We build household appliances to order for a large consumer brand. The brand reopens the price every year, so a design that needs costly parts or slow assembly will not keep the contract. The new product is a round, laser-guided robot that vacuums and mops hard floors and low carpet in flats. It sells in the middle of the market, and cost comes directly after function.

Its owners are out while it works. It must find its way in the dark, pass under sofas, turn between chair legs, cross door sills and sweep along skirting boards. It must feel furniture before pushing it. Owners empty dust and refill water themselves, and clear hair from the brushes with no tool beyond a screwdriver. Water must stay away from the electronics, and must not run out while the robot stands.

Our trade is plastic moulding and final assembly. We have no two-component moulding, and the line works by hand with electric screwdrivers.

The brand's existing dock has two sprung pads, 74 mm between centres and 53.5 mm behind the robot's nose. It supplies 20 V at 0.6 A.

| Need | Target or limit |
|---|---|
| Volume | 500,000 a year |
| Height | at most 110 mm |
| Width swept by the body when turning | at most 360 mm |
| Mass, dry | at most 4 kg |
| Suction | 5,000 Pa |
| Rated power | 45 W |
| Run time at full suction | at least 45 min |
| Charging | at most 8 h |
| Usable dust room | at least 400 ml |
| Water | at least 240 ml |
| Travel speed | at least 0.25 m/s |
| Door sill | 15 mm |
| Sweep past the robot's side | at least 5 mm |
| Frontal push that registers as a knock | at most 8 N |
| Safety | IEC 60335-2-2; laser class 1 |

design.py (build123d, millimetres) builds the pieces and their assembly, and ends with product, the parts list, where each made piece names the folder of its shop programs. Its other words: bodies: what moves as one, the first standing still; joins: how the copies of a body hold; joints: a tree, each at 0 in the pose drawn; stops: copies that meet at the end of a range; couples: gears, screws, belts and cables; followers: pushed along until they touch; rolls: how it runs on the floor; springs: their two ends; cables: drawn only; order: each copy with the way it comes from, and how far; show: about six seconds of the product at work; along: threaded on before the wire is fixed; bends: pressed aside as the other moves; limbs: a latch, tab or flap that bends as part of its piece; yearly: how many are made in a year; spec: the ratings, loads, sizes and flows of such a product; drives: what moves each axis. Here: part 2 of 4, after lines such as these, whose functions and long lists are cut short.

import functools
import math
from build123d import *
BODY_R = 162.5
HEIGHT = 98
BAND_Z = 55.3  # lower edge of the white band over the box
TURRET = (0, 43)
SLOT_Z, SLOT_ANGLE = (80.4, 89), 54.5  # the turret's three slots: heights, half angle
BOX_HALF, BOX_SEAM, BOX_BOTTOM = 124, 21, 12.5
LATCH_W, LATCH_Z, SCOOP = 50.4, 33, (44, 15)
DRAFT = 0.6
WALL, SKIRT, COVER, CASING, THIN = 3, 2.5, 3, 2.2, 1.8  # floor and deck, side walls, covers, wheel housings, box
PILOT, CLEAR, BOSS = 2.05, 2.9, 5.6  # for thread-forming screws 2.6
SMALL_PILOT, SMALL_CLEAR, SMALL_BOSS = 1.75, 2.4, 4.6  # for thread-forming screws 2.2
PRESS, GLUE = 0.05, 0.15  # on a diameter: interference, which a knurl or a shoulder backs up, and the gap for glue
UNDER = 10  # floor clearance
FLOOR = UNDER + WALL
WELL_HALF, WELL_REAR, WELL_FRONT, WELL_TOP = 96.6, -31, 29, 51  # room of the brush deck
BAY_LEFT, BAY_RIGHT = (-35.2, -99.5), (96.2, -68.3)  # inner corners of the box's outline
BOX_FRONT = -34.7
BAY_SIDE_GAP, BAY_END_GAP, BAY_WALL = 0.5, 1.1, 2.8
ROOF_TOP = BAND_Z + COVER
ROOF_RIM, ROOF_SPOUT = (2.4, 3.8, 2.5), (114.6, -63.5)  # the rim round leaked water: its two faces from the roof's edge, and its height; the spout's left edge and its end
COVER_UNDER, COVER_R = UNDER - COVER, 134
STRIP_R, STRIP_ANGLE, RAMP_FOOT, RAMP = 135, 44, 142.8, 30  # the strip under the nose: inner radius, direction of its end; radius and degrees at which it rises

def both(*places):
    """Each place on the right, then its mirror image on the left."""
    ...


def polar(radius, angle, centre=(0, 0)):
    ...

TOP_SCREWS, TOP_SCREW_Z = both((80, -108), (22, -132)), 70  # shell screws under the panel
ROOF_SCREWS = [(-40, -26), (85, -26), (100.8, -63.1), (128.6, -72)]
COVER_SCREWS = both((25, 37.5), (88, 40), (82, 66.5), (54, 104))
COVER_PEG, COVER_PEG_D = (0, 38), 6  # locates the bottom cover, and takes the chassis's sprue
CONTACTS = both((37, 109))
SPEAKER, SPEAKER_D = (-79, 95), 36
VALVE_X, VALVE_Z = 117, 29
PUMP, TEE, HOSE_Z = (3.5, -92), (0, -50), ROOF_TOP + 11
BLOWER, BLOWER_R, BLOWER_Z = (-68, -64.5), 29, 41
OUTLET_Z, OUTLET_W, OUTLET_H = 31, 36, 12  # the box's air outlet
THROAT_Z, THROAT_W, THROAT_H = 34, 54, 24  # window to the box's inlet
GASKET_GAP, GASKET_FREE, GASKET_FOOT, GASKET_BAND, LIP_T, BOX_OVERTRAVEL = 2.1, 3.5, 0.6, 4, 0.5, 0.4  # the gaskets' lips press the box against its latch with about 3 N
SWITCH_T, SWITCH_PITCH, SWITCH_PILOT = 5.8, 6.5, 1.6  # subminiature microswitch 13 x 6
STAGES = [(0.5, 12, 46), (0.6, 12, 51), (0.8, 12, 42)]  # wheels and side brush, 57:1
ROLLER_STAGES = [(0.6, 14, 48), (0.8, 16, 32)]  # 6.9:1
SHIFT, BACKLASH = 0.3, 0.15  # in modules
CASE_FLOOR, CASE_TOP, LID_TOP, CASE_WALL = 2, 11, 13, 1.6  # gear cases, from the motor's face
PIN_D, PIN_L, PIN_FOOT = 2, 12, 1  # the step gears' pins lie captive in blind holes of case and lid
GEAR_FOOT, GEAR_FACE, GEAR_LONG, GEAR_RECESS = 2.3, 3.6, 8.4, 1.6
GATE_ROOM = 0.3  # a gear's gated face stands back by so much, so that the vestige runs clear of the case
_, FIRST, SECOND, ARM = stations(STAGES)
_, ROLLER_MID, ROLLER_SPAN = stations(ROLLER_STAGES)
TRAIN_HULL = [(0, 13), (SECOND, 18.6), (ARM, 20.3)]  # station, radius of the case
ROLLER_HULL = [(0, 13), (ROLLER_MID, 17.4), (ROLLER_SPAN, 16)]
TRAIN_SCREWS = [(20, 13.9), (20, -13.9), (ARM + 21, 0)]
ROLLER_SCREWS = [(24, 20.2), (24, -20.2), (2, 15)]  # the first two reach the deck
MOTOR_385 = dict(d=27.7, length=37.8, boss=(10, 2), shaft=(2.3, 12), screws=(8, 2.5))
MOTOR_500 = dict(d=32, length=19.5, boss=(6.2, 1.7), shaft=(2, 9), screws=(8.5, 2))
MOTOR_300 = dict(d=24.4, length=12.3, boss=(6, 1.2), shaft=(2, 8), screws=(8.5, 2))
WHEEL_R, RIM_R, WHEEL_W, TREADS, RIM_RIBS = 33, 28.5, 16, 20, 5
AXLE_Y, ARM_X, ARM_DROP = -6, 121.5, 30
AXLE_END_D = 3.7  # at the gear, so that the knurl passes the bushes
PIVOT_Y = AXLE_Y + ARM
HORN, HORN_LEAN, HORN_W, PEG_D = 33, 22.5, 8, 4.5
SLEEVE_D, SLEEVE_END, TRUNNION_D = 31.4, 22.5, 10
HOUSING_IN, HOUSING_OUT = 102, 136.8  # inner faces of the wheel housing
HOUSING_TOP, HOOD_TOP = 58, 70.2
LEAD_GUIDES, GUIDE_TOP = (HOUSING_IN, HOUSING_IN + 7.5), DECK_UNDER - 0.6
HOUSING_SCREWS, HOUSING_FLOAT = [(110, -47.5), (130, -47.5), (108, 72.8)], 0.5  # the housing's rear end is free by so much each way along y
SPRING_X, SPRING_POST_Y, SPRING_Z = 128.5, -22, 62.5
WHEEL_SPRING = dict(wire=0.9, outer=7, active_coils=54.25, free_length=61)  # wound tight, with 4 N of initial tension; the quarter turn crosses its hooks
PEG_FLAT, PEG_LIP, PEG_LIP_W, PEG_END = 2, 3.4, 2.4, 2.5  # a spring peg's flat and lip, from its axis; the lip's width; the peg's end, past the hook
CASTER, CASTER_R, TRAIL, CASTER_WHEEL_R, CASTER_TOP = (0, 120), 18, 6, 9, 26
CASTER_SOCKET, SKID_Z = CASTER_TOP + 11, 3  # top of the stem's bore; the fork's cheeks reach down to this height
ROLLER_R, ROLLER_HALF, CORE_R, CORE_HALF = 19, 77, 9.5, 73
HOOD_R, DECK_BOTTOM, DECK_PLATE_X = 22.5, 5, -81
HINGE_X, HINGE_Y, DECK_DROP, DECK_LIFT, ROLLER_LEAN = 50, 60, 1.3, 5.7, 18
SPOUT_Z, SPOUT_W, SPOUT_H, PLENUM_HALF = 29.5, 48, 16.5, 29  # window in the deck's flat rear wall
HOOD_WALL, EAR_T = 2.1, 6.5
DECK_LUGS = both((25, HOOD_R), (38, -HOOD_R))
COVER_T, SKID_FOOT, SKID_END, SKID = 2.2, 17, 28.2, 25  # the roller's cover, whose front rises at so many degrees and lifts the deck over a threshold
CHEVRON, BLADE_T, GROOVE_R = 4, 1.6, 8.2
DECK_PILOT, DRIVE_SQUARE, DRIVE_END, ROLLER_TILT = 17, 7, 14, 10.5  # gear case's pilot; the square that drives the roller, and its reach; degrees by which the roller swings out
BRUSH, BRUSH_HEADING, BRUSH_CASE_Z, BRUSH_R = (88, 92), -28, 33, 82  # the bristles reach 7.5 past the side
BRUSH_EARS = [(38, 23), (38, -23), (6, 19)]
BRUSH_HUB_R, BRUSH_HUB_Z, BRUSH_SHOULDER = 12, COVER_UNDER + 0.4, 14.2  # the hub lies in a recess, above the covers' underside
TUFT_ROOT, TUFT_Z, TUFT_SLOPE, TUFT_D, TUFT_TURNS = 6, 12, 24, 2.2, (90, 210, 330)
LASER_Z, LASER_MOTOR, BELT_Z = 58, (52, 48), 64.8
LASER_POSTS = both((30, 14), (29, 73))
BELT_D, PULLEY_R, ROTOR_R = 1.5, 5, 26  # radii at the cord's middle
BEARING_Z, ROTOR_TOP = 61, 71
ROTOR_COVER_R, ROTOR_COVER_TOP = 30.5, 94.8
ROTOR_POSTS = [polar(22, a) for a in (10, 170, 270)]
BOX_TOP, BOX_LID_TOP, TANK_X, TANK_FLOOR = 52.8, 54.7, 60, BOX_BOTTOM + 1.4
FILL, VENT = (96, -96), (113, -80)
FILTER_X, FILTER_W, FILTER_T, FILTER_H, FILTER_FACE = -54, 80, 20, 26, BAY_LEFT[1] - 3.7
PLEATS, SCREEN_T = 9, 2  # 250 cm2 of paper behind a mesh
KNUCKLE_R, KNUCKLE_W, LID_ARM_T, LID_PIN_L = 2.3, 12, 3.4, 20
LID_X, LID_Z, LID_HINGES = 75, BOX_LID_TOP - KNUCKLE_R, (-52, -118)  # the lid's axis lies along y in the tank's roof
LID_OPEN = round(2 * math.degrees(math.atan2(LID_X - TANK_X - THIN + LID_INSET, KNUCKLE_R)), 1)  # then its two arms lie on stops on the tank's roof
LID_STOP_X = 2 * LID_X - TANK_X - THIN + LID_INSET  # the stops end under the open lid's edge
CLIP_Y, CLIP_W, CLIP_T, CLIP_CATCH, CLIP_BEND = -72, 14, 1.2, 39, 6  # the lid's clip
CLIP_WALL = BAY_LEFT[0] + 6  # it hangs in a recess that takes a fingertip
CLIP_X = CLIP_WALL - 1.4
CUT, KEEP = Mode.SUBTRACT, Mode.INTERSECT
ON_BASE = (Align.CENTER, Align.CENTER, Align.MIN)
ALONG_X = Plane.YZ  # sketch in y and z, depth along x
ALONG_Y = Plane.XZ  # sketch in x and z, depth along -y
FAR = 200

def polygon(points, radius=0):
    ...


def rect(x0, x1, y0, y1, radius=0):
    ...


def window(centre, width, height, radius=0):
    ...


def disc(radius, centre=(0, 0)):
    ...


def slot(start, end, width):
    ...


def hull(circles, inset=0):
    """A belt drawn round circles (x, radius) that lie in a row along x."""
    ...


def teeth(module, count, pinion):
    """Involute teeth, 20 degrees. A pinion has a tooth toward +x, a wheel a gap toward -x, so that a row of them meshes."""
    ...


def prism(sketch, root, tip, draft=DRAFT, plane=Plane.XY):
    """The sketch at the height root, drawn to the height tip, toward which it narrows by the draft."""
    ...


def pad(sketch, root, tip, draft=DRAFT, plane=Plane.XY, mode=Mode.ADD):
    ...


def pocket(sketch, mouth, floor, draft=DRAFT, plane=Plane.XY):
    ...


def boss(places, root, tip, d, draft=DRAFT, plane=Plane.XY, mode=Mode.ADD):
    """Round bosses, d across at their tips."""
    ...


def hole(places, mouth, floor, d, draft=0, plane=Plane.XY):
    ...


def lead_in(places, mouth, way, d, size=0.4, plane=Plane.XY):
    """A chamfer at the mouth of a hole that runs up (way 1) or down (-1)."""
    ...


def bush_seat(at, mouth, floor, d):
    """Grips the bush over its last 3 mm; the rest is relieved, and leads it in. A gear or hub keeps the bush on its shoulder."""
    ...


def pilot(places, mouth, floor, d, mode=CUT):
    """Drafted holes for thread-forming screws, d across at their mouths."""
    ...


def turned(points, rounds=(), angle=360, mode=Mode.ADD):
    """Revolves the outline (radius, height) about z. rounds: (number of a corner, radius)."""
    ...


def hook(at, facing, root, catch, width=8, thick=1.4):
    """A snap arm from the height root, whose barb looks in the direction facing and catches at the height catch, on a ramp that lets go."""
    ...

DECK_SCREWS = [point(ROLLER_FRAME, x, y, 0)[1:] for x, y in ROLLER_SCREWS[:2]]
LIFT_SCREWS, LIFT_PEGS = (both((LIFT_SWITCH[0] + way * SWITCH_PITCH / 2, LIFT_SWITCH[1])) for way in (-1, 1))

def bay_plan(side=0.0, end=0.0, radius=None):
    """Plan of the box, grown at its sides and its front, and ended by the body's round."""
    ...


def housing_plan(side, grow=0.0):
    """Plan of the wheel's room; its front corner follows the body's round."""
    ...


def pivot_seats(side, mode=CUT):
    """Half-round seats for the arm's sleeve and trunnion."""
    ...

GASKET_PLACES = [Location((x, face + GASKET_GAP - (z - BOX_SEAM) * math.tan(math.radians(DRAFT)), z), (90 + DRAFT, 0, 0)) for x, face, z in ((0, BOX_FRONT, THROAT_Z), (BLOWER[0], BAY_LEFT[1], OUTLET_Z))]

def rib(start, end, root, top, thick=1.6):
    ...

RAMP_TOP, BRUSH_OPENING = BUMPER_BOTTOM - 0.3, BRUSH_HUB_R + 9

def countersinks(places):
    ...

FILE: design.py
def make_bottom_cover():
    """Holds the battery, the deck's hinge and the contacts"""
    with BuildPart() as cover:
        with BuildSketch() as plan:
            Circle(COVER_R)
            add(rect(-FAR, FAR, -FAR, WELL_FRONT + 2), mode=CUT)
            for side in (1, -1):
                add(rect(side * (HOUSING_IN - 2), side * FAR, 0, PIVOT_Y + 8, 4), mode=CUT)
            add(slot(CASTER, (0, FAR), 2 * CASTER_R + 4), mode=CUT)
            for (x, y), radius in ((BRUSH, BRUSH_OPENING), (SPEAKER, 13)):
                add(slot((x, y), (2 * x, 2 * y), 2 * radius), mode=CUT)
        pad(plan.sketch, UNDER, COVER_UNDER, 10)
        for side in (1, -1):
            for x in (HINGE_X - 4.3, HINGE_X + 4.3):
                pad(window((side * x, HINGE_Y), 3.4, 4), UNDER, ROLLER_R - 2.3)  # under the trunnions
            pad(window((side * HINGE_X, WELL_FRONT + 7), 3.4, 4), UNDER, ROLLER_R - 5 - (HINGE_Y - WELL_FRONT - 5) * math.tan(math.radians(DECK_DROP)))  # the deck's lower stop
        for at in CONTACTS:
            pocket(window(at, 14.4, 20.4), UNDER, UNDER - 0.45, 0)
            pocket(window(at, 14.4, 14.6), UNDER, COVER_UNDER, 0)
        hole([COVER_PEG], UNDER, COVER_UNDER, COVER_PEG_D + 0.3, 2)
        countersinks(COVER_SCREWS)
    return cover.part


CONTACT_T, CONTACT_BEND, CONTACT_W, CONTACT_CROWN, CONTACT_SPAN, CONTACT_HIGH, CONTACT_HOLE = 0.4, 0.4, 14, 13.6, 20, 3.3, 1.5


def make_charging_contact():
    """A hat of brass strip"""
    crown, span, t = CONTACT_CROWN / 2, CONTACT_SPAN / 2, CONTACT_T
    half = [(crown, 0), (crown, CONTACT_HIGH - t), (span, CONTACT_HIGH - t), (span, CONTACT_HIGH), (crown - t, CONTACT_HIGH), (crown - t, t)]
    with BuildPart() as contact:
        with BuildSketch(ALONG_X) as section:
            Polygon(*half, *[(-y, z) for y, z in half[::-1]], align=None)
            for corner, radius in ((0, CONTACT_BEND + t), (1, CONTACT_BEND), (4, CONTACT_BEND + t), (5, CONTACT_BEND)):
                fillet([v for v in section.vertices() if math.dist((abs(v.X), v.Y), half[corner]) < 0.01], radius)
        extrude(amount=CONTACT_W / 2, both=True)
        hole([(0, 0)], 0, t, CONTACT_HOLE)  # the wire is soldered in here
    return contact.part


def roof_plan(inset=0.0):
    """Plan of the bay's roof without its screw ears, with the spout for leaked water"""
    side, end = BAY_SIDE_GAP + BAY_WALL - 0.4 - inset, BAY_END_GAP + 0.6 - inset
    with BuildSketch() as plan:
        add(bay_plan(side, end, BODY_R - 3 - inset))
        add(rect(ROOF_SPOUT[0] + inset, BOX_HALF + side, -80, ROOF_SPOUT[1]))
        add(rect(-13 - inset, 13 + inset, -FAR, inset - 153), mode=CUT)  # room for the latch's tooth
    return plan.sketch


def make_bay_roof():
    """Closes the box's bay, and carries the pump"""
    seat = TOP_SCREW_Z - SKIRT
    with BuildPart() as roof:
        with BuildSketch() as plan:
            add(roof_plan())
            for x, y in ROOF_SCREWS:
                add(slot((x, y), (min(x + 8, 120) if y > -40 else x - 9, y - 9), 8))
        pad(plan.sketch, BAND_Z, ROOF_TOP, 0)
        pad(roof_plan(ROOF_RIM[0]) - roof_plan(ROOF_RIM[1]), ROOF_TOP, ROOF_TOP + ROOF_RIM[2], 0)  # open at the spout's end
        for start, end in (((-30, -42), (90, -42)), ((-30, -72), (90, -72)), *zip(TOP_SCREWS[:3], (TOP_SCREWS[2], TOP_SCREWS[3], TOP_SCREWS[3]))):
            rib(start, end, ROOF_TOP, ROOF_TOP + 6)
        boss(TOP_SCREWS, ROOF_TOP, seat, BOSS)
        pilot(TOP_SCREWS, seat, ROOF_TOP, PILOT)
        lead_in(TOP_SCREWS, seat, -1, PILOT - 0.05)
        hole(ROOF_SCREWS, BAND_Z, ROOF_TOP, CLEAR)
        pad(window(PUMP, 17.3, 19.3, 1), ROOF_TOP, ROOF_TOP + 3, 0)
        pocket(window(PUMP, 14.3, 16.3), ROOF_TOP + 3, ROOF_TOP, 0)
        pocket(window((PUMP[0], PUMP[1] - 9), 10, 4), ROOF_TOP + 3, ROOF_TOP, 0)
        pad(window(TEE, 4.6, 2.4), ROOF_TOP, HOSE_Z - 2.3)  # post of the hoses' tee
    return roof.part


def make_pump_pad():
    """Under the shell; holds the pump in its pocket"""
    with BuildPart() as foam:
        pad(window((0, 0), 12, 14, 1), 0, 2, 0)
    return foam.part


# Gears and gear cases


def make_pinion(stage, shaft):
    with BuildPart() as pinion:
        pad(teeth(*stage[:2], True), 0, GEAR_FACE + 0.6, 0)
        hole([(0, 0)], 0, GEAR_FACE + 0.6, shaft - PRESS)
        lead_in([(0, 0)], 0, 1, shaft - PRESS, 0.3)
    return pinion.part


def wheel_web(stage, inner, mouth, floor):
    module, _, count = stage
    with BuildSketch() as web:
        Circle(module * (count / 2 - 1.25 - SHIFT) - 1.6)
        if inner:
            Circle(inner, mode=CUT)
    pocket(web.sketch, mouth, floor, 0)


def make_compound_gear(stage, following):
    """The wheel of one stage with the pinion of the next."""
    with BuildPart() as gear:
        pad(teeth(stage[0], stage[2], False), GATE_ROOM, GEAR_FACE, 0)
        pad(teeth(*following[:2], True), GEAR_FACE, GEAR_LONG, 0)
        wheel_web(stage, 0, 0, GEAR_RECESS)
        hole([(0, 0)], 0, GEAR_LONG, PIN_D + 0.15)
        lead_in([(0, 0)], GEAR_LONG, -1, PIN_D + 0.15, 0.3)
        if following[0] * following[1] > 11:
            with BuildSketch() as core:
                Circle(following[0] * following[1] / 2 - 2.2)
                Circle(2.3, mode=CUT)
            pocket(core.sketch, GEAR_LONG, GEAR_FACE + 0.5, 1)
    return gear.part


def output_wheel(stage, hub):
    pad(teeth(stage[0], stage[2], False), GEAR_FOOT, GEAR_FOOT + GEAR_FACE + 0.6, 0)
    wheel_web(stage, hub / 2, GEAR_FOOT + GEAR_FACE + 0.6, GEAR_FOOT + 2.2)
    boss([(0, 0)], GEAR_FOOT + 1, GEAR_FOOT + GEAR_LONG, hub - 0.2)


def make_axle_gear():
    with BuildPart() as gear:
        output_wheel(STAGES[2], 8.6)
        hole([(0, 0)], GEAR_FOOT, GEAR_FOOT + GEAR_LONG, AXLE_END_D - PRESS)
        lead_in([(0, 0)], GEAR_FOOT, 1, AXLE_END_D - PRESS)
    return gear.part


def case_plan(circles, screws):
    with BuildSketch() as plan:
        add(hull(circles))
        for x, y in screws:
            add(slot((x, y), (x - 4, 0) if not y else (x, 0.7 * y), SMALL_BOSS + 0.6 * (abs(y) != TRAIN_SCREWS[0][1])))
    return plan.sketch


def gear_case(circles, screws, motor):
    """Cup with the motor's seat and the bosses for the lid's screws."""
    pad(case_plan(circles, screws), 0, CASE_TOP)
    with BuildSketch() as room:
        add(hull(circles, CASE_WALL))
        for at in screws:
            add(disc(SMALL_BOSS / 2, at), mode=CUT)
    pocket(room.sketch, CASE_TOP, CASE_FLOOR, 1)
    pilot(screws, CASE_TOP, CASE_TOP / 2, SMALL_PILOT)
    hole(screws, 0, CASE_TOP / 2, 2, DRAFT)
    hole([(0, 0)], 0, CASE_FLOOR, motor["boss"][0] + 0.1)
    apart, thread = motor["screws"]
    hole([(0, apart), (0, -apart)], 0, CASE_FLOOR, thread + 0.25)


def gear_lid(circles, screws):
    """A rim at each end enters the case before the pins enter their seats."""
    pad(case_plan(circles, screws), CASE_TOP, LID_TOP, 0)
    with BuildSketch() as rims:
        add(hull(circles, CASE_WALL + 0.05))
        add(hull(circles, CASE_WALL + 1.45), mode=CUT)
        add(rect(-3, circles[-1][0] + 3, -FAR, FAR), mode=CUT)
        for at in screws:
            add(disc(SMALL_BOSS / 2 + 0.4, at), mode=CUT)
    pad(rims.sketch, CASE_TOP, GEAR_FOOT + GEAR_FACE + 1.2, 1.5)
    hole(screws, CASE_TOP, LID_TOP, SMALL_CLEAR)


def train_case(motor):
    gear_case(TRAIN_HULL, TRAIN_SCREWS, motor)
    boss([(FIRST, 0)], CASE_FLOOR, GEAR_FOOT + GEAR_RECESS - 0.15, 5, 0)
    boss([(SECOND, 0)], CASE_FLOOR, GEAR_FOOT - 0.15, 5, 0)
    hole([(FIRST, 0), (SECOND, 0)], CASE_TOP, PIN_FOOT, PIN_D + 0.05)


def lid_pin_seat(station, collar=True):
    """The collar reaches into the recess of a gear that lies upside down."""
    mouth = GEAR_FOOT + GEAR_LONG - GEAR_RECESS + 0.15 if collar else CASE_TOP
    if collar:
        boss([(station, 0)], CASE_TOP, mouth, 5, 0)
    boss([(station, 0)], LID_TOP, LID_TOP + 1.2, 4.6, 10)
    hole([(station, 0)], CASE_FLOOR, PIN_FOOT + PIN_L + 0.2, PIN_D + 0.05)
    lead_in([(station, 0)], mouth, 1, PIN_D + 0.05, 0.3)


def train_lid():
    gear_lid(TRAIN_HULL, TRAIN_SCREWS)
    lid_pin_seat(SECOND)
    lid_pin_seat(FIRST, collar=False)


# Wheel modules


def horn_tip(side):
    return polar(HORN, -side * (90 + HORN_LEAN))


def peg_window(at, facing, under, level):
    """The steel that forms a spring peg's lip comes through the wall here."""
    lip, lean = level + WHEEL_SPRING["wire"] / 2 + 0.05, 3
    blade = prism(rect(0, PEG_LIP + 1, -PEG_LIP_W / 2 - 0.2, PEG_LIP_W / 2 + 0.2), lip, under, -lean)[0]
    return Location((*at, 0), facing) * (blade & prism(rect(PEG_FLAT, 10, -5, 5), lip, under, -DRAFT)[0])


def spring_peg(at, facing, under, root, level):
    """The wheel spring's hook lies round it at the height level, under a lip that looks in the direction facing."""
    boss([at], root, level + PEG_END, PEG_D - 0.05)
    pad(slot(at, polar(PEG_LIP - PEG_LIP_W / 2, facing, at), PEG_LIP_W), level, level + PEG_END, 0)
    add(peg_window(at, facing, under, level), mode=CUT)


def horn_peg(side):
    return dict(at=horn_tip(side), facing=180 - side * ARM_DROP / 2, under=0, level=SPRING_X - ARM_X)


def housing_peg(side):
    return dict(at=(side * SPRING_X, SPRING_POST_Y), facing=270, under=HOUSING_TOP - CASING, level=SPRING_Z)


def make_wheel_arm(side):
    shoulder = HOUSING_IN + 0.5 - ARM_X
    with BuildPart() as arm:
        with BuildSketch() as back:
            Circle(SLEEVE_D / 2 + 0.9)
            add(slot((0, 0), horn_tip(side), HORN_W))
        pad(back.sketch, 0, 3, 0)
        train_case(MOTOR_385)
        spring_peg(root=3, **horn_peg(side))
        turned([(14, 0), (SLEEVE_D / 2 + 0.9, 0), (SLEEVE_D / 2 + 0.6, shoulder), (SLEEVE_D / 2, shoulder), (SLEEVE_D / 2 - 0.05, -SLEEVE_END), (14.3, -SLEEVE_END)])
        boss([(ARM, 0)], 0, -11, 11.5)
        hole([(ARM, 0)], CASE_FLOOR, -11, 6.3, DRAFT)
        bush_seat((ARM, 0), CASE_FLOOR, CASE_FLOOR - 4, 8)  # sintered bushes 4 x 8 x 4
        bush_seat((ARM, 0), -11, -7, 8)
    return arm.part


def make_arm_lid():
    shoulder = HOUSING_OUT - 0.2 - ARM_X
    with BuildPart() as lid:
        train_lid()
        turned([(0, LID_TOP), (6.5, LID_TOP), (6.4, shoulder), (TRUNNION_D / 2, shoulder), (TRUNNION_D / 2, shoulder + 2.2), (TRUNNION_D / 2 - 0.3, shoulder + 2.5), (0, shoulder + 2.5)])
        hole([(0, 0)], CASE_TOP, shoulder + 1, 6.4, 1)
    return lid.part


AXLE_ENDS = (-WHEEL_W - 1, GEAR_FOOT + GEAR_LONG)
AXLE_PROFILE = [(0, AXLE_ENDS[0]), (1.6, AXLE_ENDS[0]), (2, AXLE_ENDS[0] + 0.5), (2, GEAR_FOOT - 0.3), (AXLE_END_D / 2, GEAR_FOOT), (AXLE_END_D / 2, AXLE_ENDS[1] - 0.5), (1.5, AXLE_ENDS[1]), (0, AXLE_ENDS[1])]


def make_wheel_axle():
    with BuildPart() as axle:
        turned(AXLE_PROFILE)  # knurled at both ends
    return axle.part


def make_wheel_hub():
    low, high = -WHEEL_W - 1, -1
    with BuildPart() as hub:
        turned([(0, low), (RIM_R - 0.4, low), (RIM_R, low + 0.4), (RIM_R - 0.2, high), (RIM_R - 2.2, high), (RIM_R - 2.4, low + 2), (0, low + 2)])
        boss([(0, 0)], low + 2, -11.2, 8.4)
        turned([(6.6, low + 2), (8.2, low + 2), (8.1, -5), (6.75, -5)])  # dust ring over the bush's boss
        with PolarLocations(0, 6):
            pad(rect(7.6, RIM_R - 1.5, -0.7, 0.7), low + 2, -7)
        with PolarLocations(0, RIM_RIBS, 180 / TREADS):
            pad(rect(RIM_R - 1, RIM_R + 0.9, -0.9, 0.9), low + 0.4, (low + high) / 2 - 0.2)  # they drive the tyre
        hole([(0, 0)], low, -11.2, 4 - PRESS)
        lead_in([(0, 0)], -11.2, -1, 4 - PRESS)
    return hub.part


def make_tyre():
    low, middle, high = -WHEEL_W - 1, -WHEEL_W / 2 - 1, -1
    with BuildPart() as tyre:
        for end, turn in ((low, 0), (high, 180 / TREADS)):
            with BuildSketch() as tread:
                Circle(WHEEL_R)
                with PolarLocations(WHEEL_R, TREADS, turn):
                    Rectangle(3.6, 3.6, mode=CUT)
            pad(tread.sketch, middle, end)
        hole([(0, 0)], low, high, 2 * RIM_R - 1.8, DRAFT)  # stretched over the hub
        with PolarLocations(0, RIM_RIBS, 180 / TREADS):
            pocket(rect(RIM_R - 2, RIM_R + 1, -1, 1), low, middle)
    return tyre.part


@functools.cache
def housing_body(side, inset):
    """The wheel housing's outside, or with an inset its room: a low roof over the arm and a hood over the wheel."""
    with BuildPart() as body:
        pad(housing_plan(side, CASING - inset), WHEEL_R, HOUSING_TOP - inset)
        pad(rect(side * (HOUSING_IN - 1.2 + inset), side * (ARM_X + 2.3 - inset), AXLE_Y - 28 + inset, AXLE_Y + 28 - inset, 3 - inset), HOUSING_TOP - inset, HOOD_TOP - inset)
    return body.part


def make_wheel_housing(side):
    screws = [(side * x, y) for x, y in HOUSING_SCREWS]
    switch_screw, switch_peg = LIFT_SCREWS[side < 0], LIFT_PEGS[side < 0]
    stop_y = PIVOT_Y - (HOUSING_TOP - WHEEL_R) * math.tan(math.radians(ARM_DROP - HORN_LEAN)) - HORN_W / 2 / math.cos(math.radians(ARM_DROP - HORN_LEAN))
    with BuildPart() as housing:
        add(housing_body(side, 0))
        for x, y in screws:
            pad(slot((x, y), (x, y - math.copysign(5, y)), 8.2), WHEEL_R, WHEEL_R + CASING, 0)
        boss(screws[2:], WHEEL_R, WHEEL_R - 2.5, 8.2, 0)  # a collar locates it on the pillar by the pivot
        hole(screws[2:], WHEEL_R - 2.5, WHEEL_R, BOSS + 0.15, 3)
        pad(disc(4.1, screws[1]) & window(screws[1], 10, 3), WHEEL_R, WHEEL_R - 2.5, 0)  # and two cheeks line it up on a rear one
        pocket(window(screws[1], BOSS + 0.4, 6), WHEEL_R - 2.5, WHEEL_R, 3)
        add(housing_body(side, CASING), mode=CUT)
        pivot_seats(side)
        hole(screws[2:], WHEEL_R, WHEEL_R + CASING, CLEAR)
        for x, y in screws[:2]:
            pocket(slot((x, y - HOUSING_FLOAT), (x, y + HOUSING_FLOAT), CLEAR), WHEEL_R, WHEEL_R + CASING, 0)
        pocket(rect(side * (ARM_X - 0.6), side * (SPRING_X + 3), stop_y, PIVOT_Y + 16.9), HOUSING_TOP, HOUSING_TOP - CASING, 0)  # the horn stops at this slot's end
        pad(rect(side * (ARM_X + 1), side * (ARM_X + 12), AXLE_Y - 1.2, AXLE_Y + 1.2), HOUSING_TOP - 1, WHEEL_R + TRAIN_HULL[2][1])  # upper stop
        spring_peg(root=HOUSING_TOP, **housing_peg(side))
        for x in LEAD_GUIDES:
            pad(window((side * x, AXLE_Y - 8), 2, 24), HOOD_TOP, GUIDE_TOP, 0)  # leads run between these, clear of the floating deck
        boss([switch_peg], HOUSING_TOP, HOUSING_TOP + 3, 1.95, 0)
        boss([switch_screw], HOUSING_TOP - 1, HOUSING_TOP - 4.8, SMALL_BOSS)
        pilot([switch_screw], HOUSING_TOP, HOUSING_TOP - 4.8, SWITCH_PILOT)
    return housing.part


def make_coil_spring(spring, length):
    with BuildPart() as coil:
        boss([(0, 0)], 0, length, spring["outer"], 0)
        hole([(0, 0)], 0, length, spring["outer"] - 2 * spring["wire"])
    return coil.part


# Caster


def make_caster_fork():
    with BuildPart() as fork:
        turned([(0, 22), (CASTER_R, 22), (CASTER_R - 0.3, 12), (CASTER_R - 1.6, 12), (CASTER_R - 1.9, 20), (0, 20)], [(2, 0.6)])
        boss([(0, 0)], 22, CASTER_TOP, 8)
        boss([(0, 0)], 20, 18.6, 8)
        for side in (1, -1):
            pad(rect(side * 7.2, side * 10.2, -TRAIL - 4.5, 14, 1), 20, SKID_Z)
        for foot, end in ((2, 15), (-TRAIL - 1, -TRAIL - 5)):  # the cheeks are skids, which lift the roller onto a threshold
            pocket(polygon([(foot, SKID_Z), (end, SKID_Z), (end, SKID_Z + abs(end - foot) * math.tan(math.radians(RAMP)))]), -11, 11, 0, ALONG_X)
        hole([(0, 0)], CASTER_TOP, 18.6, 4 - PRESS)
        lead_in([(0, 0)], CASTER_TOP, -1, 4 - PRESS)
        hole([(-TRAIL, CASTER_WHEEL_R)], -11, 11, 2.5 - PRESS, plane=ALONG_X)
    return fork.part


def make_caster_roller():
    r = CASTER_WHEEL_R
    with BuildPart() as roller:
        with BuildSketch(Plane.XZ):
            with BuildLine():
                ThreePointArc((r - 1.6, -6.8), (r, 0), (r - 1.6, 6.8))
                Polyline((r - 1.6, 6.8), (5.8, 6.8), (5.6, 1), (3.2, 1), (3, 7), (1.35, 7), (1.35, -7), (3, -7), (3.2, -1), (5.6, -1), (5.8, -6.8), (r - 1.6, -6.8))
            make_face()
        revolve(axis=Axis.Z)
    return roller.part


STEM_FOOT, STEM_L = CASTER_TOP - 7, 21.6
STEM_PROFILE = [(0, 0), (1.6, 0), (2, 0.6), (2, STEM_L - 0.6), (1.6, STEM_L), (0, STEM_L)]
STEM_GROOVE, STEM_GROOVE_D = (CASTER_SOCKET - STEM_FOOT + 0.1, CASTER_SOCKET - STEM_FOOT + 1.4), 3.2  # its O-ring keeps the caster in, and lets a hand pull it out


def make_caster_stem():
    with BuildPart() as stem:
        turned(STEM_PROFILE)  # knurled at its foot
        pocket(disc(3) - disc(STEM_GROOVE_D / 2), *STEM_GROOVE, 0)
    return stem.part


# Brush deck


def hood_section(radius, spread):
    """Round above the roller's axis; the skirts lean out (spread 1) or in (-1) toward the floor."""
    foot = radius + spread * (ROLLER_R - DECK_BOTTOM) * math.tan(math.radians(DRAFT))
    with BuildSketch() as section:
        with BuildLine():
            ThreePointArc((radius, ROLLER_R), (0, ROLLER_R + radius), (-radius, ROLLER_R))
            Polyline((-radius, ROLLER_R), (-foot, DECK_BOTTOM), (foot, DECK_BOTTOM), (radius, ROLLER_R))
        make_face()
    return section.sketch


@functools.cache
def roller_chamber():
    with BuildPart() as chamber:
        pad(hood_section(HOOD_R - HOOD_WALL, 1), -FAR, FAR, 0, ALONG_X)
        pad(rect(-ROLLER_HALF - 0.2, ROLLER_HALF + 0.2, -30, 30), DECK_BOTTOM, WELL_TOP, mode=KEEP)
        pad(rect(HOOD_WALL - PLENUM_HALF, PLENUM_HALF - HOOD_WALL, HOOD_WALL - HOOD_R, 0), ROLLER_R, ROLLER_R + HOOD_R - HOOD_WALL + 0.2)  # plenum
        pad(rect(ROLLER_HALF - 2, ROLLER_HALF + 8.4, -7.3, 7.3), DECK_BOTTOM, ROLLER_R + 7.05)  # pocket of the idle cap
    return chamber.part


def spout_window():
    return prism(window((0, SPOUT_Z), SPOUT_W, SPOUT_H, 4), HOOD_R - HOOD_WALL - 1, FAR, 0, ALONG_Y)[0]

def under_skid(lift):
    """All that lies under the roller cover's underside, raised by lift."""
    level = DECK_BOTTOM - COVER_T + lift
    return prism(polygon([(-40, 0), (40, 0), (40, level + (40 - SKID_FOOT) * math.tan(math.radians(SKID))), (SKID_FOOT, level), (-40, level)]), -100, 100, 0, ALONG_X)[0]


def make_brush_deck():
    with BuildPart() as deck:
        pad(hood_section(HOOD_R, -1), DECK_PLATE_X, FAR, 0, ALONG_X)
        with BuildPart(mode=KEEP):
            for end in (DECK_BOTTOM, WELL_TOP):
                pad(rect(-FAR, ROLLER_HALF + 2.4, -30, 30), ROLLER_R, end)
        for end in (DECK_BOTTOM, ROLLER_R + 9):
            pad(rect(ROLLER_HALF, ROLLER_HALF + 10.6, -9.5, 9.5, 1), ROLLER_R, end)
        for y, z in DECK_SCREWS:
            with BuildSketch() as ear:
                add(slot((y, z), (0.85 * y, ROLLER_R + 0.85 * (z - ROLLER_R)), 6))
                add(polygon([(y - 3.3, ROLLER_R), (y + 3.3, ROLLER_R), (y + 3, z), (y - 3, z)]))
            pad(ear.sketch, DECK_PLATE_X, DECK_PLATE_X + EAR_T, 0, ALONG_X)
        pad(rect(-PLENUM_HALF, PLENUM_HALF, -HOOD_R, 2), ROLLER_R, ROLLER_R + HOOD_R + 0.2)
        for side in (1, -1):
            for end in (ROLLER_R - 5, ROLLER_R + 5):
                pad(rect(side * (HINGE_X - 1.7), side * (HINGE_X + 1.7), HOOD_R - 2, HINGE_Y + 4.5), ROLLER_R, end)
            boss([(HINGE_Y, ROLLER_R)], side * (HINGE_X - 6.2), side * (HINGE_X + 6.2), 4.4, 0, ALONG_X)
        for x, y in DECK_LUGS:
            pad(window((x, y), 8, 2), ROLLER_R, DECK_BOTTOM)
        pad(window((40, 0), 10, 2), ROLLER_R + HOOD_R - 1, WELL_TOP - 6)  # upper stop
        add(roller_chamber(), mode=CUT)
        add(spout_window(), mode=CUT)
        add(under_skid(COVER_T), mode=CUT)
        hole(DECK_SCREWS, DECK_PLATE_X, DECK_PLATE_X + EAR_T, SMALL_PILOT, plane=ALONG_X)
        hole([(0, ROLLER_R)], DECK_PLATE_X, -ROLLER_HALF + 1, DECK_PILOT + 0.2, plane=ALONG_X)
    return deck.part


def make_roller_case():
    with BuildPart() as case:
        gear_case(ROLLER_HULL, ROLLER_SCREWS, MOTOR_385)
        hole(ROLLER_SCREWS[:2], CASE_TOP, 0, SMALL_CLEAR, DRAFT)
        boss([(ROLLER_MID, 0)], CASE_FLOOR, GEAR_FOOT - 0.15, 5, 0)
        hole([(ROLLER_MID, 0)], CASE_TOP, PIN_FOOT, PIN_D + 0.05)
        boss([(ROLLER_SPAN, 0)], 0, -4, DECK_PILOT - 0.05)  # pilot in the deck's end
        hole([(ROLLER_SPAN, 0)], CASE_FLOOR, -4, 10.6, DRAFT)
        bush_seat((ROLLER_SPAN, 0), CASE_FLOOR, CASE_FLOOR - 4, 14)  # sintered bush 10 x 14 x 4
    return case.part


def make_roller_lid():
    with BuildPart() as lid:
        gear_lid(ROLLER_HULL, ROLLER_SCREWS)
        lid_pin_seat(ROLLER_MID)
        hole([(ROLLER_SPAN, 0)], CASE_TOP, LID_TOP, 5.2)
        hole([(0, 0)], CASE_TOP, LID_TOP, 3)  # the motor's shaft ends in here
    return lid.part


def make_roller_gear():
    with BuildPart() as gear:
        output_wheel(ROLLER_STAGES[1], 7)
        boss([(0, 0)], GEAR_FOOT + GEAR_LONG, LID_TOP, 5, 0)
        boss([(0, 0)], GEAR_FOOT, -4.2, 9.85, 0)
        pad(window((0, 0), DRIVE_SQUARE, DRIVE_SQUARE, 0.6), -4.2, -DRIVE_END, 0.5)
        chamfer(gear.edges().group_by(Axis.Z)[0], 0.4)
        hole([(0, 0)], -DRIVE_END, GEAR_FOOT, 3.4, DRAFT)
        hole([(0, 0)], LID_TOP, GEAR_FOOT + 2, 2.2, DRAFT)
    return gear.part


def blade_plan(thick):
    """A vee that sweeps the dirt to the middle."""
    end, half = CORE_HALF - 1, thick / 2
    return polygon([(-end, CHEVRON - half), (0, -CHEVRON - half), (end, CHEVRON - half), (end, CHEVRON + half), (0, -CHEVRON + half), (-end, CHEVRON + half)])


def make_roller_core():
    with BuildPart() as core:
        boss([(0, 0)], -CORE_HALF, CORE_HALF, 2 * CORE_R, 0, ALONG_X)
        with BuildPart(mode=CUT):
            with Locations(Rot(0, 0, 0), Rot(180, 0, 0)):
                pad(blade_plan(BLADE_T + GLUE), 0, CORE_R, 0)
                pad(rect(-CORE_HALF + 1, CORE_HALF - 1, GROOVE_R, CORE_R + 1), -1.2, 1.2, 0)  # for the bristle strips
            hole([(0, 0)], -CORE_HALF, CORE_HALF, 2 * GROOVE_R - 0.2, plane=ALONG_X)
        for side in (1, -1):
            hole([(0, 0)], side * CORE_HALF, side * 1, 14 - 2 * (CORE_HALF - 1) * math.tan(math.radians(DRAFT)), DRAFT, ALONG_X)
    return core.part


def make_roller_blade():
    with BuildPart() as blade:
        pad(blade_plan(BLADE_T), GROOVE_R - 2, ROLLER_R)
        boss([(0, 0)], -CORE_HALF, CORE_HALF, 2 * ROLLER_R, 0, ALONG_X, KEEP)
        hole([(0, 0)], -CORE_HALF, CORE_HALF, 2 * GROOVE_R - 0.2, plane=ALONG_X)
    return blade.part


def make_bristle_strip():
    with BuildPart() as strip:
        pad(rect(-CORE_HALF + 1.2, CORE_HALF - 1.2, GROOVE_R, CORE_R + 1), GLUE / 2 - 1.2, 1.2 - GLUE / 2, 0)
        with GridLocations(6, 1, 23, 1):
            pad(polygon([(-1.4, CORE_R), (1.4, CORE_R), (2.4, ROLLER_R - 0.1), (-2.4, ROLLER_R - 0.1)]), -0.8, 0.8, 0)
    return strip.part


def make_roller_plug(driven):
    """Its flange keeps hair from the bearing; z runs into the core."""
    with BuildPart() as plug:
        boss([(0, 0)], 0, -2, 26)
        boss([(0, 0)], 0, 8, 13.75)
        if driven:
            socket = window((0, 0), DRIVE_SQUARE + 0.3, DRIVE_SQUARE + 0.3, 0.5)
            pocket(socket, 0, 6.6, 0)
            pocket(socket, 3, -2, -ROLLER_TILT)  # flared, so that the roller swings out by its idle end
        else:
            pocket(disc(5.5) - disc(3.2), 8, 0)
            hole([(0, 0)], -2, 5, 3.06)
            lead_in([(0, 0)], -2, 1, 3.06)
    return plug.part


def make_felt_washer():
    with BuildPart() as washer:
        boss([(0, 0)], 0, 1.5, 20, 0)
        hole([(0, 0)], 0, 1.5, 10.2)
    return washer.part


def make_idle_cap():
    with BuildPart() as cap:
        pad(window((0, 0), 14, 14, 1.5), 0, 8)
        hole([(0, 0)], 0, 3.2, 7.1)  # bearing 683, glued
        lead_in([(0, 0)], 0, 1, 7.1, 0.2)
        hole([(0, 0)], 3.2, 8, 5.6)
        pocket(window((0, 0), 10, 10, 1), 8, 4.4)
    return cap.part


def cover_window(lug):
    return window((lug[0], lug[1] + math.copysign(0.1, lug[1])), 8, 2.4)


def make_roller_cover():
    under, nose = DECK_BOTTOM - COVER_T, DECK_BOTTOM + (SKID_END - SKID_FOOT) * math.tan(math.radians(SKID))
    with BuildPart() as cover:
        with BuildSketch() as plan:
            add(rect(DECK_PLATE_X + 0.5, ROLLER_HALF + 11, -HOOD_R - 0.5, SKID_END, 3))
            for x, y in DECK_LUGS:
                add(window((x, y), 12, 6.4))
            add(rect(-ROLLER_HALF + 2, ROLLER_HALF - 2, -14, 14, 2), mode=CUT)
        pad(plan.sketch, nose, under, 0)
        add(under_skid(COVER_T), mode=KEEP)
        for x, y in DECK_LUGS:
            way = math.copysign(1, y)
            pocket(cover_window((x, y)), nose, under, 0)
            hook((x, y + way * 1.2), -90 * way, DECK_BOTTOM, ROLLER_R, 7, 1.2 if y > 0 else 1.4)
        add(under_skid(0), mode=CUT)
        pad(window((ROLLER_HALF + 4.3, 0), 2, 11), DECK_BOTTOM, ROLLER_R - 7.05)  # holds up the idle cap
        pocket(window((0, -17.5), 2 * CORE_HALF, 1.6), DECK_BOTTOM, under, 0)
    return cover.part


LIP_HALF = [(0.5, 0.3), (1.25, DECK_BOTTOM - 2.25), (0.78, DECK_BOTTOM - 2.25), (0.78, DECK_BOTTOM), (1.7, DECK_BOTTOM), (1.7, DECK_BOTTOM + 1)]  # barb under the cover, head over it
LIP_SECTION = LIP_HALF + [(-y, z) for y, z in LIP_HALF[::-1]]


def make_floor_lip():
    with BuildPart() as lip:
        pad(polygon(LIP_SECTION), -CORE_HALF, CORE_HALF, 0, ALONG_X)
    return lip.part


THROAT_FRONT, THROAT_REAR = HOOD_R - HOOD_WALL - 0.25, GASKET_FOOT - GASKET_PLACES[0].position.Y  # the deck's inner face and the gasket's frame, where the throat's flanges lie
FOLD_Z, FOLD_W, FOLD_H, FOLD_T = 31, 66, 37, 0.5


def throat_body(inner):
    """Neck in the deck's wall, one deep, thin fold that takes the deck's float, neck in the bay's wall; z runs to the rear."""
    neck, wall = 1 * inner, FOLD_T * inner
    front = window((0, SPOUT_Z), SPOUT_W + 0.3 - 2 * neck, SPOUT_H + 0.3 - 2 * neck, 4.15 - neck)
    fold = window((0, FOLD_Z), FOLD_W - 2 * wall, FOLD_H - 2 * wall, 12 - wall)
    rear = window((0, THROAT_Z), THROAT_W + 0.3 - 2 * neck, THROAT_H + 0.3 - 2 * neck, 4.15 - neck)
    middle, crest = (HOOD_R - WELL_REAR - 0.6) / 2, 0.8 - 0.8 * wall
    sections = [(front, THROAT_FRONT - 1), (front, HOOD_R + 0.2 * neck), (fold, middle - crest), (fold, middle + crest), (rear, -WELL_REAR - 0.1 - 0.2 * neck), (rear, THROAT_REAR + 1)]
    with BuildPart() as body:
        loft([sketch.moved(Pos(0, 0, z)) for sketch, z in sections], ruled=True)
    return body.part


def make_throat():
    with BuildPart() as throat:
        add(throat_body(False))
        pad(window((0, SPOUT_Z), SPOUT_W + 3, SPOUT_H + 3, 5.5), THROAT_FRONT, THROAT_FRONT - 1, 0)
        pad(window((0, THROAT_Z), THROAT_W + 3.6, THROAT_H + 3.6, 5.8), THROAT_REAR, THROAT_REAR + 1, 0)
        add(throat_body(True), mode=CUT)
    return throat.part


# Side brush


def make_brush_case():
    with BuildPart() as case:
        train_case(MOTOR_500)
        hole([(ARM, 0)], 0, CASE_FLOOR, 7.2)
    return case.part


def make_brush_lid():
    with BuildPart() as lid:
        for x, y in BRUSH_EARS:
            pad(slot((x, y), (x, 0.6 * y), 7), CASE_TOP, LID_TOP, 0)
        train_lid()
        hole(BRUSH_EARS, CASE_TOP, LID_TOP, CLEAR)
        boss([(ARM, 0)], LID_TOP, BRUSH_CASE_Z - BRUSH_SHOULDER - 0.6, 11.4)
        hole([(ARM, 0)], CASE_TOP, BRUSH_CASE_Z - BRUSH_SHOULDER - 0.6, 8.05, DRAFT)
        lead_in([(ARM, 0)], CASE_TOP, 1, 8.15, 0.3)
    return lid.part


def make_brush_gear():
    shoulder = BRUSH_CASE_Z - BRUSH_SHOULDER
    with BuildPart() as gear:
        output_wheel(STAGES[2], 10)
        boss([(0, 0)], GEAR_FOOT, 0, 7, 0)
        boss([(0, 0)], GEAR_FOOT + GEAR_LONG, shoulder, 7.7)
        pad(window((0, 0), 5.2, 5.2, 0.6), shoulder, shoulder + 3, 0)  # this square drives the hub; its screw carries no torque
        hole([(0, 0)], 0, shoulder - 5, 4, DRAFT)
        hole([(0, 0)], shoulder + 3, shoulder - 5, PILOT)
    return gear.part


def tuft_frame(turn):
    return Rot(0, 0, turn) * Location((TUFT_ROOT, 0, TUFT_Z), (0, 90 + TUFT_SLOPE, 0))


def make_brush_hub(drilled=True):
    with BuildPart() as hub:
        turned([(0, BRUSH_HUB_Z), (BRUSH_HUB_R, BRUSH_HUB_Z), (BRUSH_HUB_R - 0.1, BRUSH_SHOULDER), (0, BRUSH_SHOULDER)], [(1, 0.5)])
        with BuildSketch() as core:
            Circle(BRUSH_HUB_R - 2)
            Circle(5.4, mode=CUT)
            for turn in TUFT_TURNS:
                add(slot((0, 0), polar(BRUSH_HUB_R, turn), TUFT_D + 2), mode=CUT)
        pocket(core.sketch, BRUSH_SHOULDER, BRUSH_HUB_Z + 2, 1)
        pocket(window((0, 0), 5.3, 5.3, 0.5), BRUSH_SHOULDER, BRUSH_SHOULDER - 3, 0)
        hole([(0, 0)], BRUSH_HUB_Z, BRUSH_SHOULDER, CLEAR)
        lead_in([(0, 0)], BRUSH_HUB_Z, 1, CLEAR, 1.15)
        if drilled:
            with Locations(*map(tuft_frame, TUFT_TURNS)):
                hole([(0, 0)], 0, 10, TUFT_D)
    return hub.part


def make_bristle_tuft():
    """It slants down to the floor, which bends it, and fans out along the floor."""
    knee, floor = (TUFT_Z - 2) / math.sin(math.radians(TUFT_SLOPE)), tuft_frame(0).inverse()
    with BuildPart() as tuft:
        Cylinder(TUFT_D / 2 - 0.05, knee, rotation=(0, 0, 90), align=ON_BASE)
        with BuildSketch(Location((0, 0, knee), 90)):
            Circle(TUFT_D / 2 - 0.05)
        with BuildSketch(floor * Location((BRUSH_R, 0, 0.6), (0, 90, 90))):
            Ellipse(4, 0.6)
        loft()
    return tuft.part


# Laser unit, about the rotor's axis

LASER_SPAN = math.dist(TURRET, LASER_MOTOR)
LASER_HEADING = math.degrees(math.atan2(LASER_MOTOR[1] - TURRET[1], LASER_MOTOR[0] - TURRET[0]))
HEAD_SCREWS = both((14, -14))


def make_laser_base():
    """Carries the motor and the rotor's bearing"""
    motor, top = polar(LASER_SPAN, LASER_HEADING), LASER_Z + 2
    ears = [(x - TURRET[0], y - TURRET[1]) for x, y in LASER_POSTS]
    with BuildPart() as base:
        with BuildSketch() as plan:
            add(hull([(0, 32), (LASER_SPAN, 14)]), rotation=LASER_HEADING)
            for x, y in ears:
                add(slot((x, y), (0.7 * x, 0.7 * y), 7.5))
        pad(plan.sketch, LASER_Z, top, 2)
        with Locations(Rot(0, 0, LASER_HEADING)):
            pad(hull([(0, 31.6), (LASER_SPAN, 13.6)]), top, BELT_Z + 1.5, 1.5)
            pocket(hull([(0, 30.2), (LASER_SPAN, 12.2)]), BELT_Z + 1.5, top, 1.5)
        boss([(0, 0)], top, BEARING_Z + 7, 40.6)
        hole([(0, 0)], BEARING_Z + 7, BEARING_Z, 37 + GLUE)  # bearing 6805, both rings glued
        hole([(0, 0)], BEARING_Z + 7, BEARING_Z + 2.9, 37.1 + GLUE, 2)
        hole([(0, 0)], BEARING_Z, top, 34, 5)
        boss([(0, 0)], top, BEARING_Z + 6, 8.9)  # for the fixed coil
        hole([(0, 0)], LASER_Z, BEARING_Z + 6, 5, DRAFT)  # the data's light passes here, from the head to the receiver
        pocket(window((0, -24.6), 5.4, 7.6), top, LASER_Z, 0)  # light gate
        hole([(6.4, 0)], top, LASER_Z, 2)  # the coil's lead
        hole(ears, top, LASER_Z, CLEAR)
        hole([motor], top, LASER_Z, MOTOR_300["boss"][0] + 0.1)
        hole([(motor[0], motor[1] + way * MOTOR_300["screws"][0]) for way in (1, -1)], top, LASER_Z, 2.25)
    return base.part


def belt_groove(radius):
    with Locations((0, 0, BELT_Z)):
        Torus(radius + 0.05, BELT_D / 2 + 0.05, mode=CUT)


def make_laser_rotor():
    """Hub, pulley and slotted ring in one"""
    under, foot = ROTOR_TOP - 2, BEARING_Z + 1.6
    with BuildPart() as rotor:
        turned([(10.6, BEARING_Z), (12.1, BEARING_Z), (12.2, BEARING_Z + 3.7), (12.5 - GLUE / 2, BEARING_Z + 4.1), (12.5 - GLUE / 2, BEARING_Z + 7), (14, BEARING_Z + 7), (14, under), (23.4, under), (23.6, foot), (ROTOR_R - 0.1, foot), (ROTOR_R, under), (28.4, under), (28.4, ROTOR_TOP), (4, ROTOR_TOP), (4, under), (10.5, under)])
        belt_groove(ROTOR_R)
        with PolarLocations(0, 15, 6):
            pad(rect(24, 25.2, -2.4, 2.4), foot, BEARING_Z - 0.4, 0)
        with Locations(Rot(0, 0, 6)):
            pocket(rect(23, 26, 0, 3), foot, BEARING_Z - 0.4, 0)  # one tooth of half the width marks the zero
        boss(ROTOR_POSTS, ROTOR_TOP, ROTOR_COVER_TOP - 4, 4.2)
        pilot(ROTOR_POSTS, ROTOR_COVER_TOP - 4, ROTOR_COVER_TOP - 11, SMALL_PILOT)
        hole(ROTOR_POSTS, under, ROTOR_COVER_TOP - 11, 1.9, DRAFT)
        boss(HEAD_SCREWS, ROTOR_TOP, ROTOR_TOP + 4, SMALL_BOSS)
        pilot(HEAD_SCREWS, ROTOR_TOP + 4, under, SMALL_PILOT)
    return rotor.part


def rotor_window():
    """Laser and lens look out here"""
    return window((0, sum(SLOT_Z) / 2), 33.6, 9.6, 2.8)


def rotor_room():
    with BuildPart() as room:
        boss([(0, 0)], ROTOR_TOP - 1, ROTOR_COVER_TOP - 1.5, 2 * (ROTOR_COVER_R - 1.8), 0.7)
    return room.part


def make_rotor_cover():
    top, r = ROTOR_COVER_TOP, ROTOR_COVER_R
    with BuildPart() as cover:
        turned([(0, top), (r - 0.3, top), (r, ROTOR_TOP - 1), (0, ROTOR_TOP - 1)], [(1, 1.2)])
        add(rotor_room(), mode=CUT)
        boss(ROTOR_POSTS, top - 1, top - 4, 7.2)
        hole(ROTOR_POSTS, top, top - 2.4, 4.6, 1)
        hole(ROTOR_POSTS, top, top - 4, SMALL_CLEAR)
        pocket(rotor_window(), -20, -3 * r, -1, ALONG_Y)
    return cover.part


def make_motor_pulley():
    with BuildPart() as pulley:
        boss([(0, 0)], BELT_Z - 2.8, BELT_Z + 1.6, 2 * PULLEY_R + 1, 0)
        belt_groove(PULLEY_R)
        turned([(PULLEY_R, BELT_Z - 0.8), (PULLEY_R + 1, BELT_Z - 1), (PULLEY_R + 1, BELT_Z + 1), (PULLEY_R, BELT_Z + 0.8)], mode=CUT)
        hole([(0, 0)], BELT_Z - 2.8, BELT_Z + 1.6, 2 - PRESS)
        lead_in([(0, 0)], BELT_Z - 2.8, 1, 2 - PRESS, 0.3)
    return pulley.part


# Air ducts


def duct_plan(inset):
    rear = BAY_LEFT[1] + BAY_END_GAP + BAY_WALL + 0.1
    with BuildSketch() as plan:
        add(slot(BLOWER, (BLOWER[0], -FAR), OUTLET_W + 4 - 2 * inset))
        add(rect(-FAR, FAR, -2 * FAR, rear - 2 * inset), mode=CUT)
    return plan.sketch


def make_suction_duct():
    top = BLOWER_Z - 2
    with BuildPart() as duct:
        pad(duct_plan(0), FLOOR, top)
        pocket(duct_plan(THIN), FLOOR, top - THIN)
        hole([BLOWER], top, top - THIN, 28)
    return duct.part


def make_blower_mount():
    with BuildPart() as ring:
        turned([(12, 2.5), (15.5, 2.5), (15.5, 0), (14.2, 0), (14.2, -2.5), (13.4, -3), (12, -3)])
    return ring.part


EXHAUST_Y, EXHAUST_Z, EXHAUST_W, EXHAUST_H, EXHAUST_START = BLOWER[1] - BLOWER_R + 11, BLOWER_Z + 10, 22, 16, BLOWER[0] - BLOWER_R - 1


DIFFUSER_X, DIFFUSER_W = -117, 35


def exhaust_section(wide, grow):
    """It widens forward, so that the air slows before the foam."""
    return window((EXHAUST_Y + (wide - EXHAUST_W) / 2, EXHAUST_Z), wide + 2 * grow, EXHAUST_H + 2 * grow, 1.5 + grow)


def make_exhaust_duct():
    with BuildPart() as duct:
        for grow, mode in ((THIN, Mode.ADD), (GLUE / 2, CUT)):
            socket, mouth = exhaust_section(EXHAUST_W, grow), exhaust_section(DIFFUSER_W, grow + 0.2)
            pad(socket, EXHAUST_START, EXHAUST_START - 3, 0, ALONG_X, mode)
            loft([ALONG_X.offset(EXHAUST_START - 3) * socket, ALONG_X.offset(DIFFUSER_X) * mouth], ruled=True, mode=mode)
            pad(mouth, DIFFUSER_X, -155, -DRAFT, ALONG_X, mode)
        boss([(0, 0)], 0, HEIGHT, 2 * (BODY_R - 3), 0, mode=KEEP)
    return duct.part


def make_exhaust_foam():
    with BuildPart() as foam:
        pad(window((0, 0), DIFFUSER_W + 2.4, EXHAUST_H + 2, 1.5), 0, 6, 0)
    return foam.part


def make_lip_gasket(width, height, radius, band, neck=None):
    """A frame with a thin lip, which flares outward so that the suction presses it onto the box."""

    def ring(grow, z=0):
        return Plane.XY.offset(z) * window((0, 0), width + 2 * grow, height + 2 * grow, radius + grow)

    foot, flare = GASKET_FOOT, GASKET_FREE - GASKET_FOOT
    with BuildPart() as gasket:
        pad(ring(band + GASKET_BAND), 0, foot, 0)
        loft([ring(band + 1.5 * LIP_T, foot), ring(band + 1.5 * LIP_T + flare, GASKET_FREE)], ruled=True)
        loft([ring(band, foot), ring(band + flare, GASKET_FREE)], ruled=True, mode=CUT)
        if neck:
            pad(ring(neck[0]), 0, -neck[1], 0)
        pocket(ring(0), foot, -3, 0)
    return gasket.part


def make_gasket(width, height, radius, band, thick):
    """A foam frame round an opening."""
    with BuildPart() as gasket:
        pad(window((0, 0), width + 2 * band, height + 2 * band, radius + band), 0, thick, 0)
        pocket(window((0, 0), width, height, radius), 0, thick, 0)
    return gasket.part


# Dust and water box

BOX_R = BODY_R - 0.1
POCKET_HALF, POCKET_FRONT = LATCH_W / 2 + 0.5, -150.5  # the latch's pocket
EAR_HALF, EAR_SLOT = POCKET_HALF + 2.7, (BOX_R - 4.5, BOX_R - 2.1)  # the slots that guide it


def box_plan(inset=0.0):
    return bay_plan(-inset, -inset, BOX_R - inset)


def ear_slots():
    with BuildSketch() as plan:
        Circle(EAR_SLOT[1])
        Circle(EAR_SLOT[0], mode=CUT)
        add(rect(-EAR_HALF, EAR_HALF, -FAR, 0), mode=KEEP)
    return plan.sketch


def latch_walls(thick):
    """Plan of the latch's pocket and slots with the walls round them."""
    with BuildSketch() as plan:
        add(rect(-POCKET_HALF - thick, POCKET_HALF + thick, -FAR, POCKET_FRONT + thick))
        add(rect(-EAR_HALF - thick, EAR_HALF + thick, -FAR, thick - math.sqrt(EAR_SLOT[0] ** 2 - EAR_HALF**2)))
    return plan.sketch


def clip_recess(grow=0.0):
    return rect(BAY_LEFT[0] - 1, CLIP_WALL + grow, CLIP_Y - 11 - grow, CLIP_Y + 11 + grow)


def dust_plan(inset, recess=True):
    with BuildSketch() as plan:
        add(box_plan(inset))
        add(rect(TANK_X + THIN - inset, FAR, -FAR, FAR), mode=CUT)
        add(latch_walls(inset), mode=CUT)
        if recess:
            add(clip_recess(inset), mode=CUT)
    return plan.sketch


def tank_plan():
    with BuildSketch() as plan:
        add(box_plan(THIN))
        add(rect(-FAR, TANK_X + 1.6, -FAR, FAR), mode=CUT)
    return plan.sketch


def latch_window():
    return rect(-POCKET_HALF, POCKET_HALF, -FAR, POCKET_FRONT)


def box_windows():
    """Dust in, air out and water out, as (sketch in x and z, y of the wall's face)"""
    return [(window((0, THROAT_Z + 0.8), THROAT_W - 10, THROAT_H - 8, 3), BOX_FRONT), (window((BLOWER[0], OUTLET_Z), OUTLET_W, OUTLET_H, 2), BAY_LEFT[1]), (disc(3.5, (VALVE_X, VALVE_Z)), BAY_RIGHT[1])]


def make_box_body():
    floor, wall = BOX_SEAM + THIN, BAY_LEFT[1] - 1.4
    face, back = BAY_LEFT[1] - 2.1 - (BOX_TOP - floor) * math.tan(math.radians(DRAFT)), FILTER_FACE - FILTER_T - SCREEN_T - 0.2
    well, stop_low = LID_Z - KNUCKLE_R - 0.3, BOX_LID_TOP + THIN * math.tan(math.radians(LID_OPEN))
    with BuildPart() as body:
        pad(box_plan(), BOX_SEAM, BOX_LID_TOP)
        hole([(0, 0)], BOX_LID_TOP, BOX_TOP, 2 * (BOX_R - 2))
        lead_in([(0, 0)], BOX_LID_TOP, -1, 2 * (BOX_R - 2), 1.1)  # leads the rim under the shell's band
        pocket(dust_plan(2.1), BOX_TOP, floor)
        pocket(tank_plan(), BOX_SEAM, BOX_TOP - THIN)
        pocket(ear_slots(), BOX_SEAM, BOX_TOP - THIN)
        pocket(latch_window(), BOX_SEAM, BOX_LID_TOP)
        # The lid's catch, hinge seats and stops
        pocket(clip_recess(), BOX_TOP, floor)
        pad(polygon([(CLIP_WALL + 0.5, CLIP_CATCH), (CLIP_X + 0.2, CLIP_CATCH), (CLIP_X + 0.2, CLIP_CATCH + 0.6), (CLIP_WALL + 0.5, CLIP_CATCH + 3.6)]), -CLIP_Y - CLIP_W / 2, -CLIP_Y + CLIP_W / 2, 0, ALONG_Y)
        for y in LID_HINGES:
            pad(rect(TANK_X + 0.5, LID_X + 11, y - KNUCKLE_W / 2 - 2.1, y + KNUCKLE_W / 2 + 2.1, 1), BOX_TOP - THIN, well - THIN, 0)
            pad(window((LID_X, y), 5.6, LID_PIN_L + 4, 1), BOX_TOP - THIN, well, 0)
            pad(window((LID_X, y), 5.6, LID_PIN_L + 4, 1), BOX_TOP, BOX_LID_TOP - 0.4, 0)
            pocket(rect(LID_X - KNUCKLE_R - 0.3, LID_X + 9.2, y - KNUCKLE_W / 2 - 0.3, y + KNUCKLE_W / 2 + 0.3), BOX_TOP, well, 0)
            pocket(rect(TANK_X - 2, LID_X + 3, y - KNUCKLE_W / 2 - 0.3, y + KNUCKLE_W / 2 + 0.3), BOX_LID_TOP, BOX_LID_TOP - LID_ARM_T - 0.3, 0)
            pocket(slot((LID_X, LID_Z), (LID_X, HEIGHT), PIN_D + 0.08), -y - LID_PIN_L / 2 - 0.2, -y + LID_PIN_L / 2 + 0.2, 0, ALONG_Y)
            pad(polygon([(LID_STOP_X - THIN, BOX_TOP), (LID_STOP_X, BOX_TOP), (LID_STOP_X, BOX_LID_TOP), (LID_STOP_X - THIN, stop_low)]), -y - KNUCKLE_W / 2, -y + KNUCKLE_W / 2, 0, ALONG_Y)
        # Openings, the filter's wall and guides, and the lip that locates the tray
        for sketch, y in box_windows():
            pocket(sketch, -y - 0.5, -y + 3, 0, ALONG_Y)
        hole([FILL], BOX_TOP, BOX_TOP - THIN, 14)
        hole([VENT], BOX_TOP, BOX_TOP - THIN, 2)
        pad(rect(BAY_LEFT[0] + 1, FILTER_X + FILTER_W / 2 + 1, face, face + 2.1), floor, floor + FILTER_H + 0.1)
        for side in (1, -1):
            x = FILTER_X + side * (FILTER_W / 2 + 0.2)
            pad(polygon([(x, wall), (x, back), (x - side * 2.5, back), (x - side * 2.5, back - 1.5), (x + side * 1.5, back - 1.5), (x + side * 1.5, wall)]), floor, floor + FILTER_H - 1)
        for x, y, wide, deep in ((10, BOX_FRONT - 2.6, 60, 1.4), (BAY_LEFT[0] + 2.6, -68, 1.4, 40), (-75, BAY_LEFT[1] - 2.6, 50, 1.4), (0, POCKET_FRONT + 2.6, 40, 1.4)):
            pad(window((x, y), wide, deep), BOX_SEAM, BOX_SEAM - 1.5, 0)
    return body.part


SCOOP_FLOOR, DISH = LATCH_Z + 3, 1.2  # a fingertip hooks into a dish behind the scoop's lower edge
LATCH_SEAT = SCOOP_FLOOR - DISH - 1.5  # underside of the dish, where the spring presses
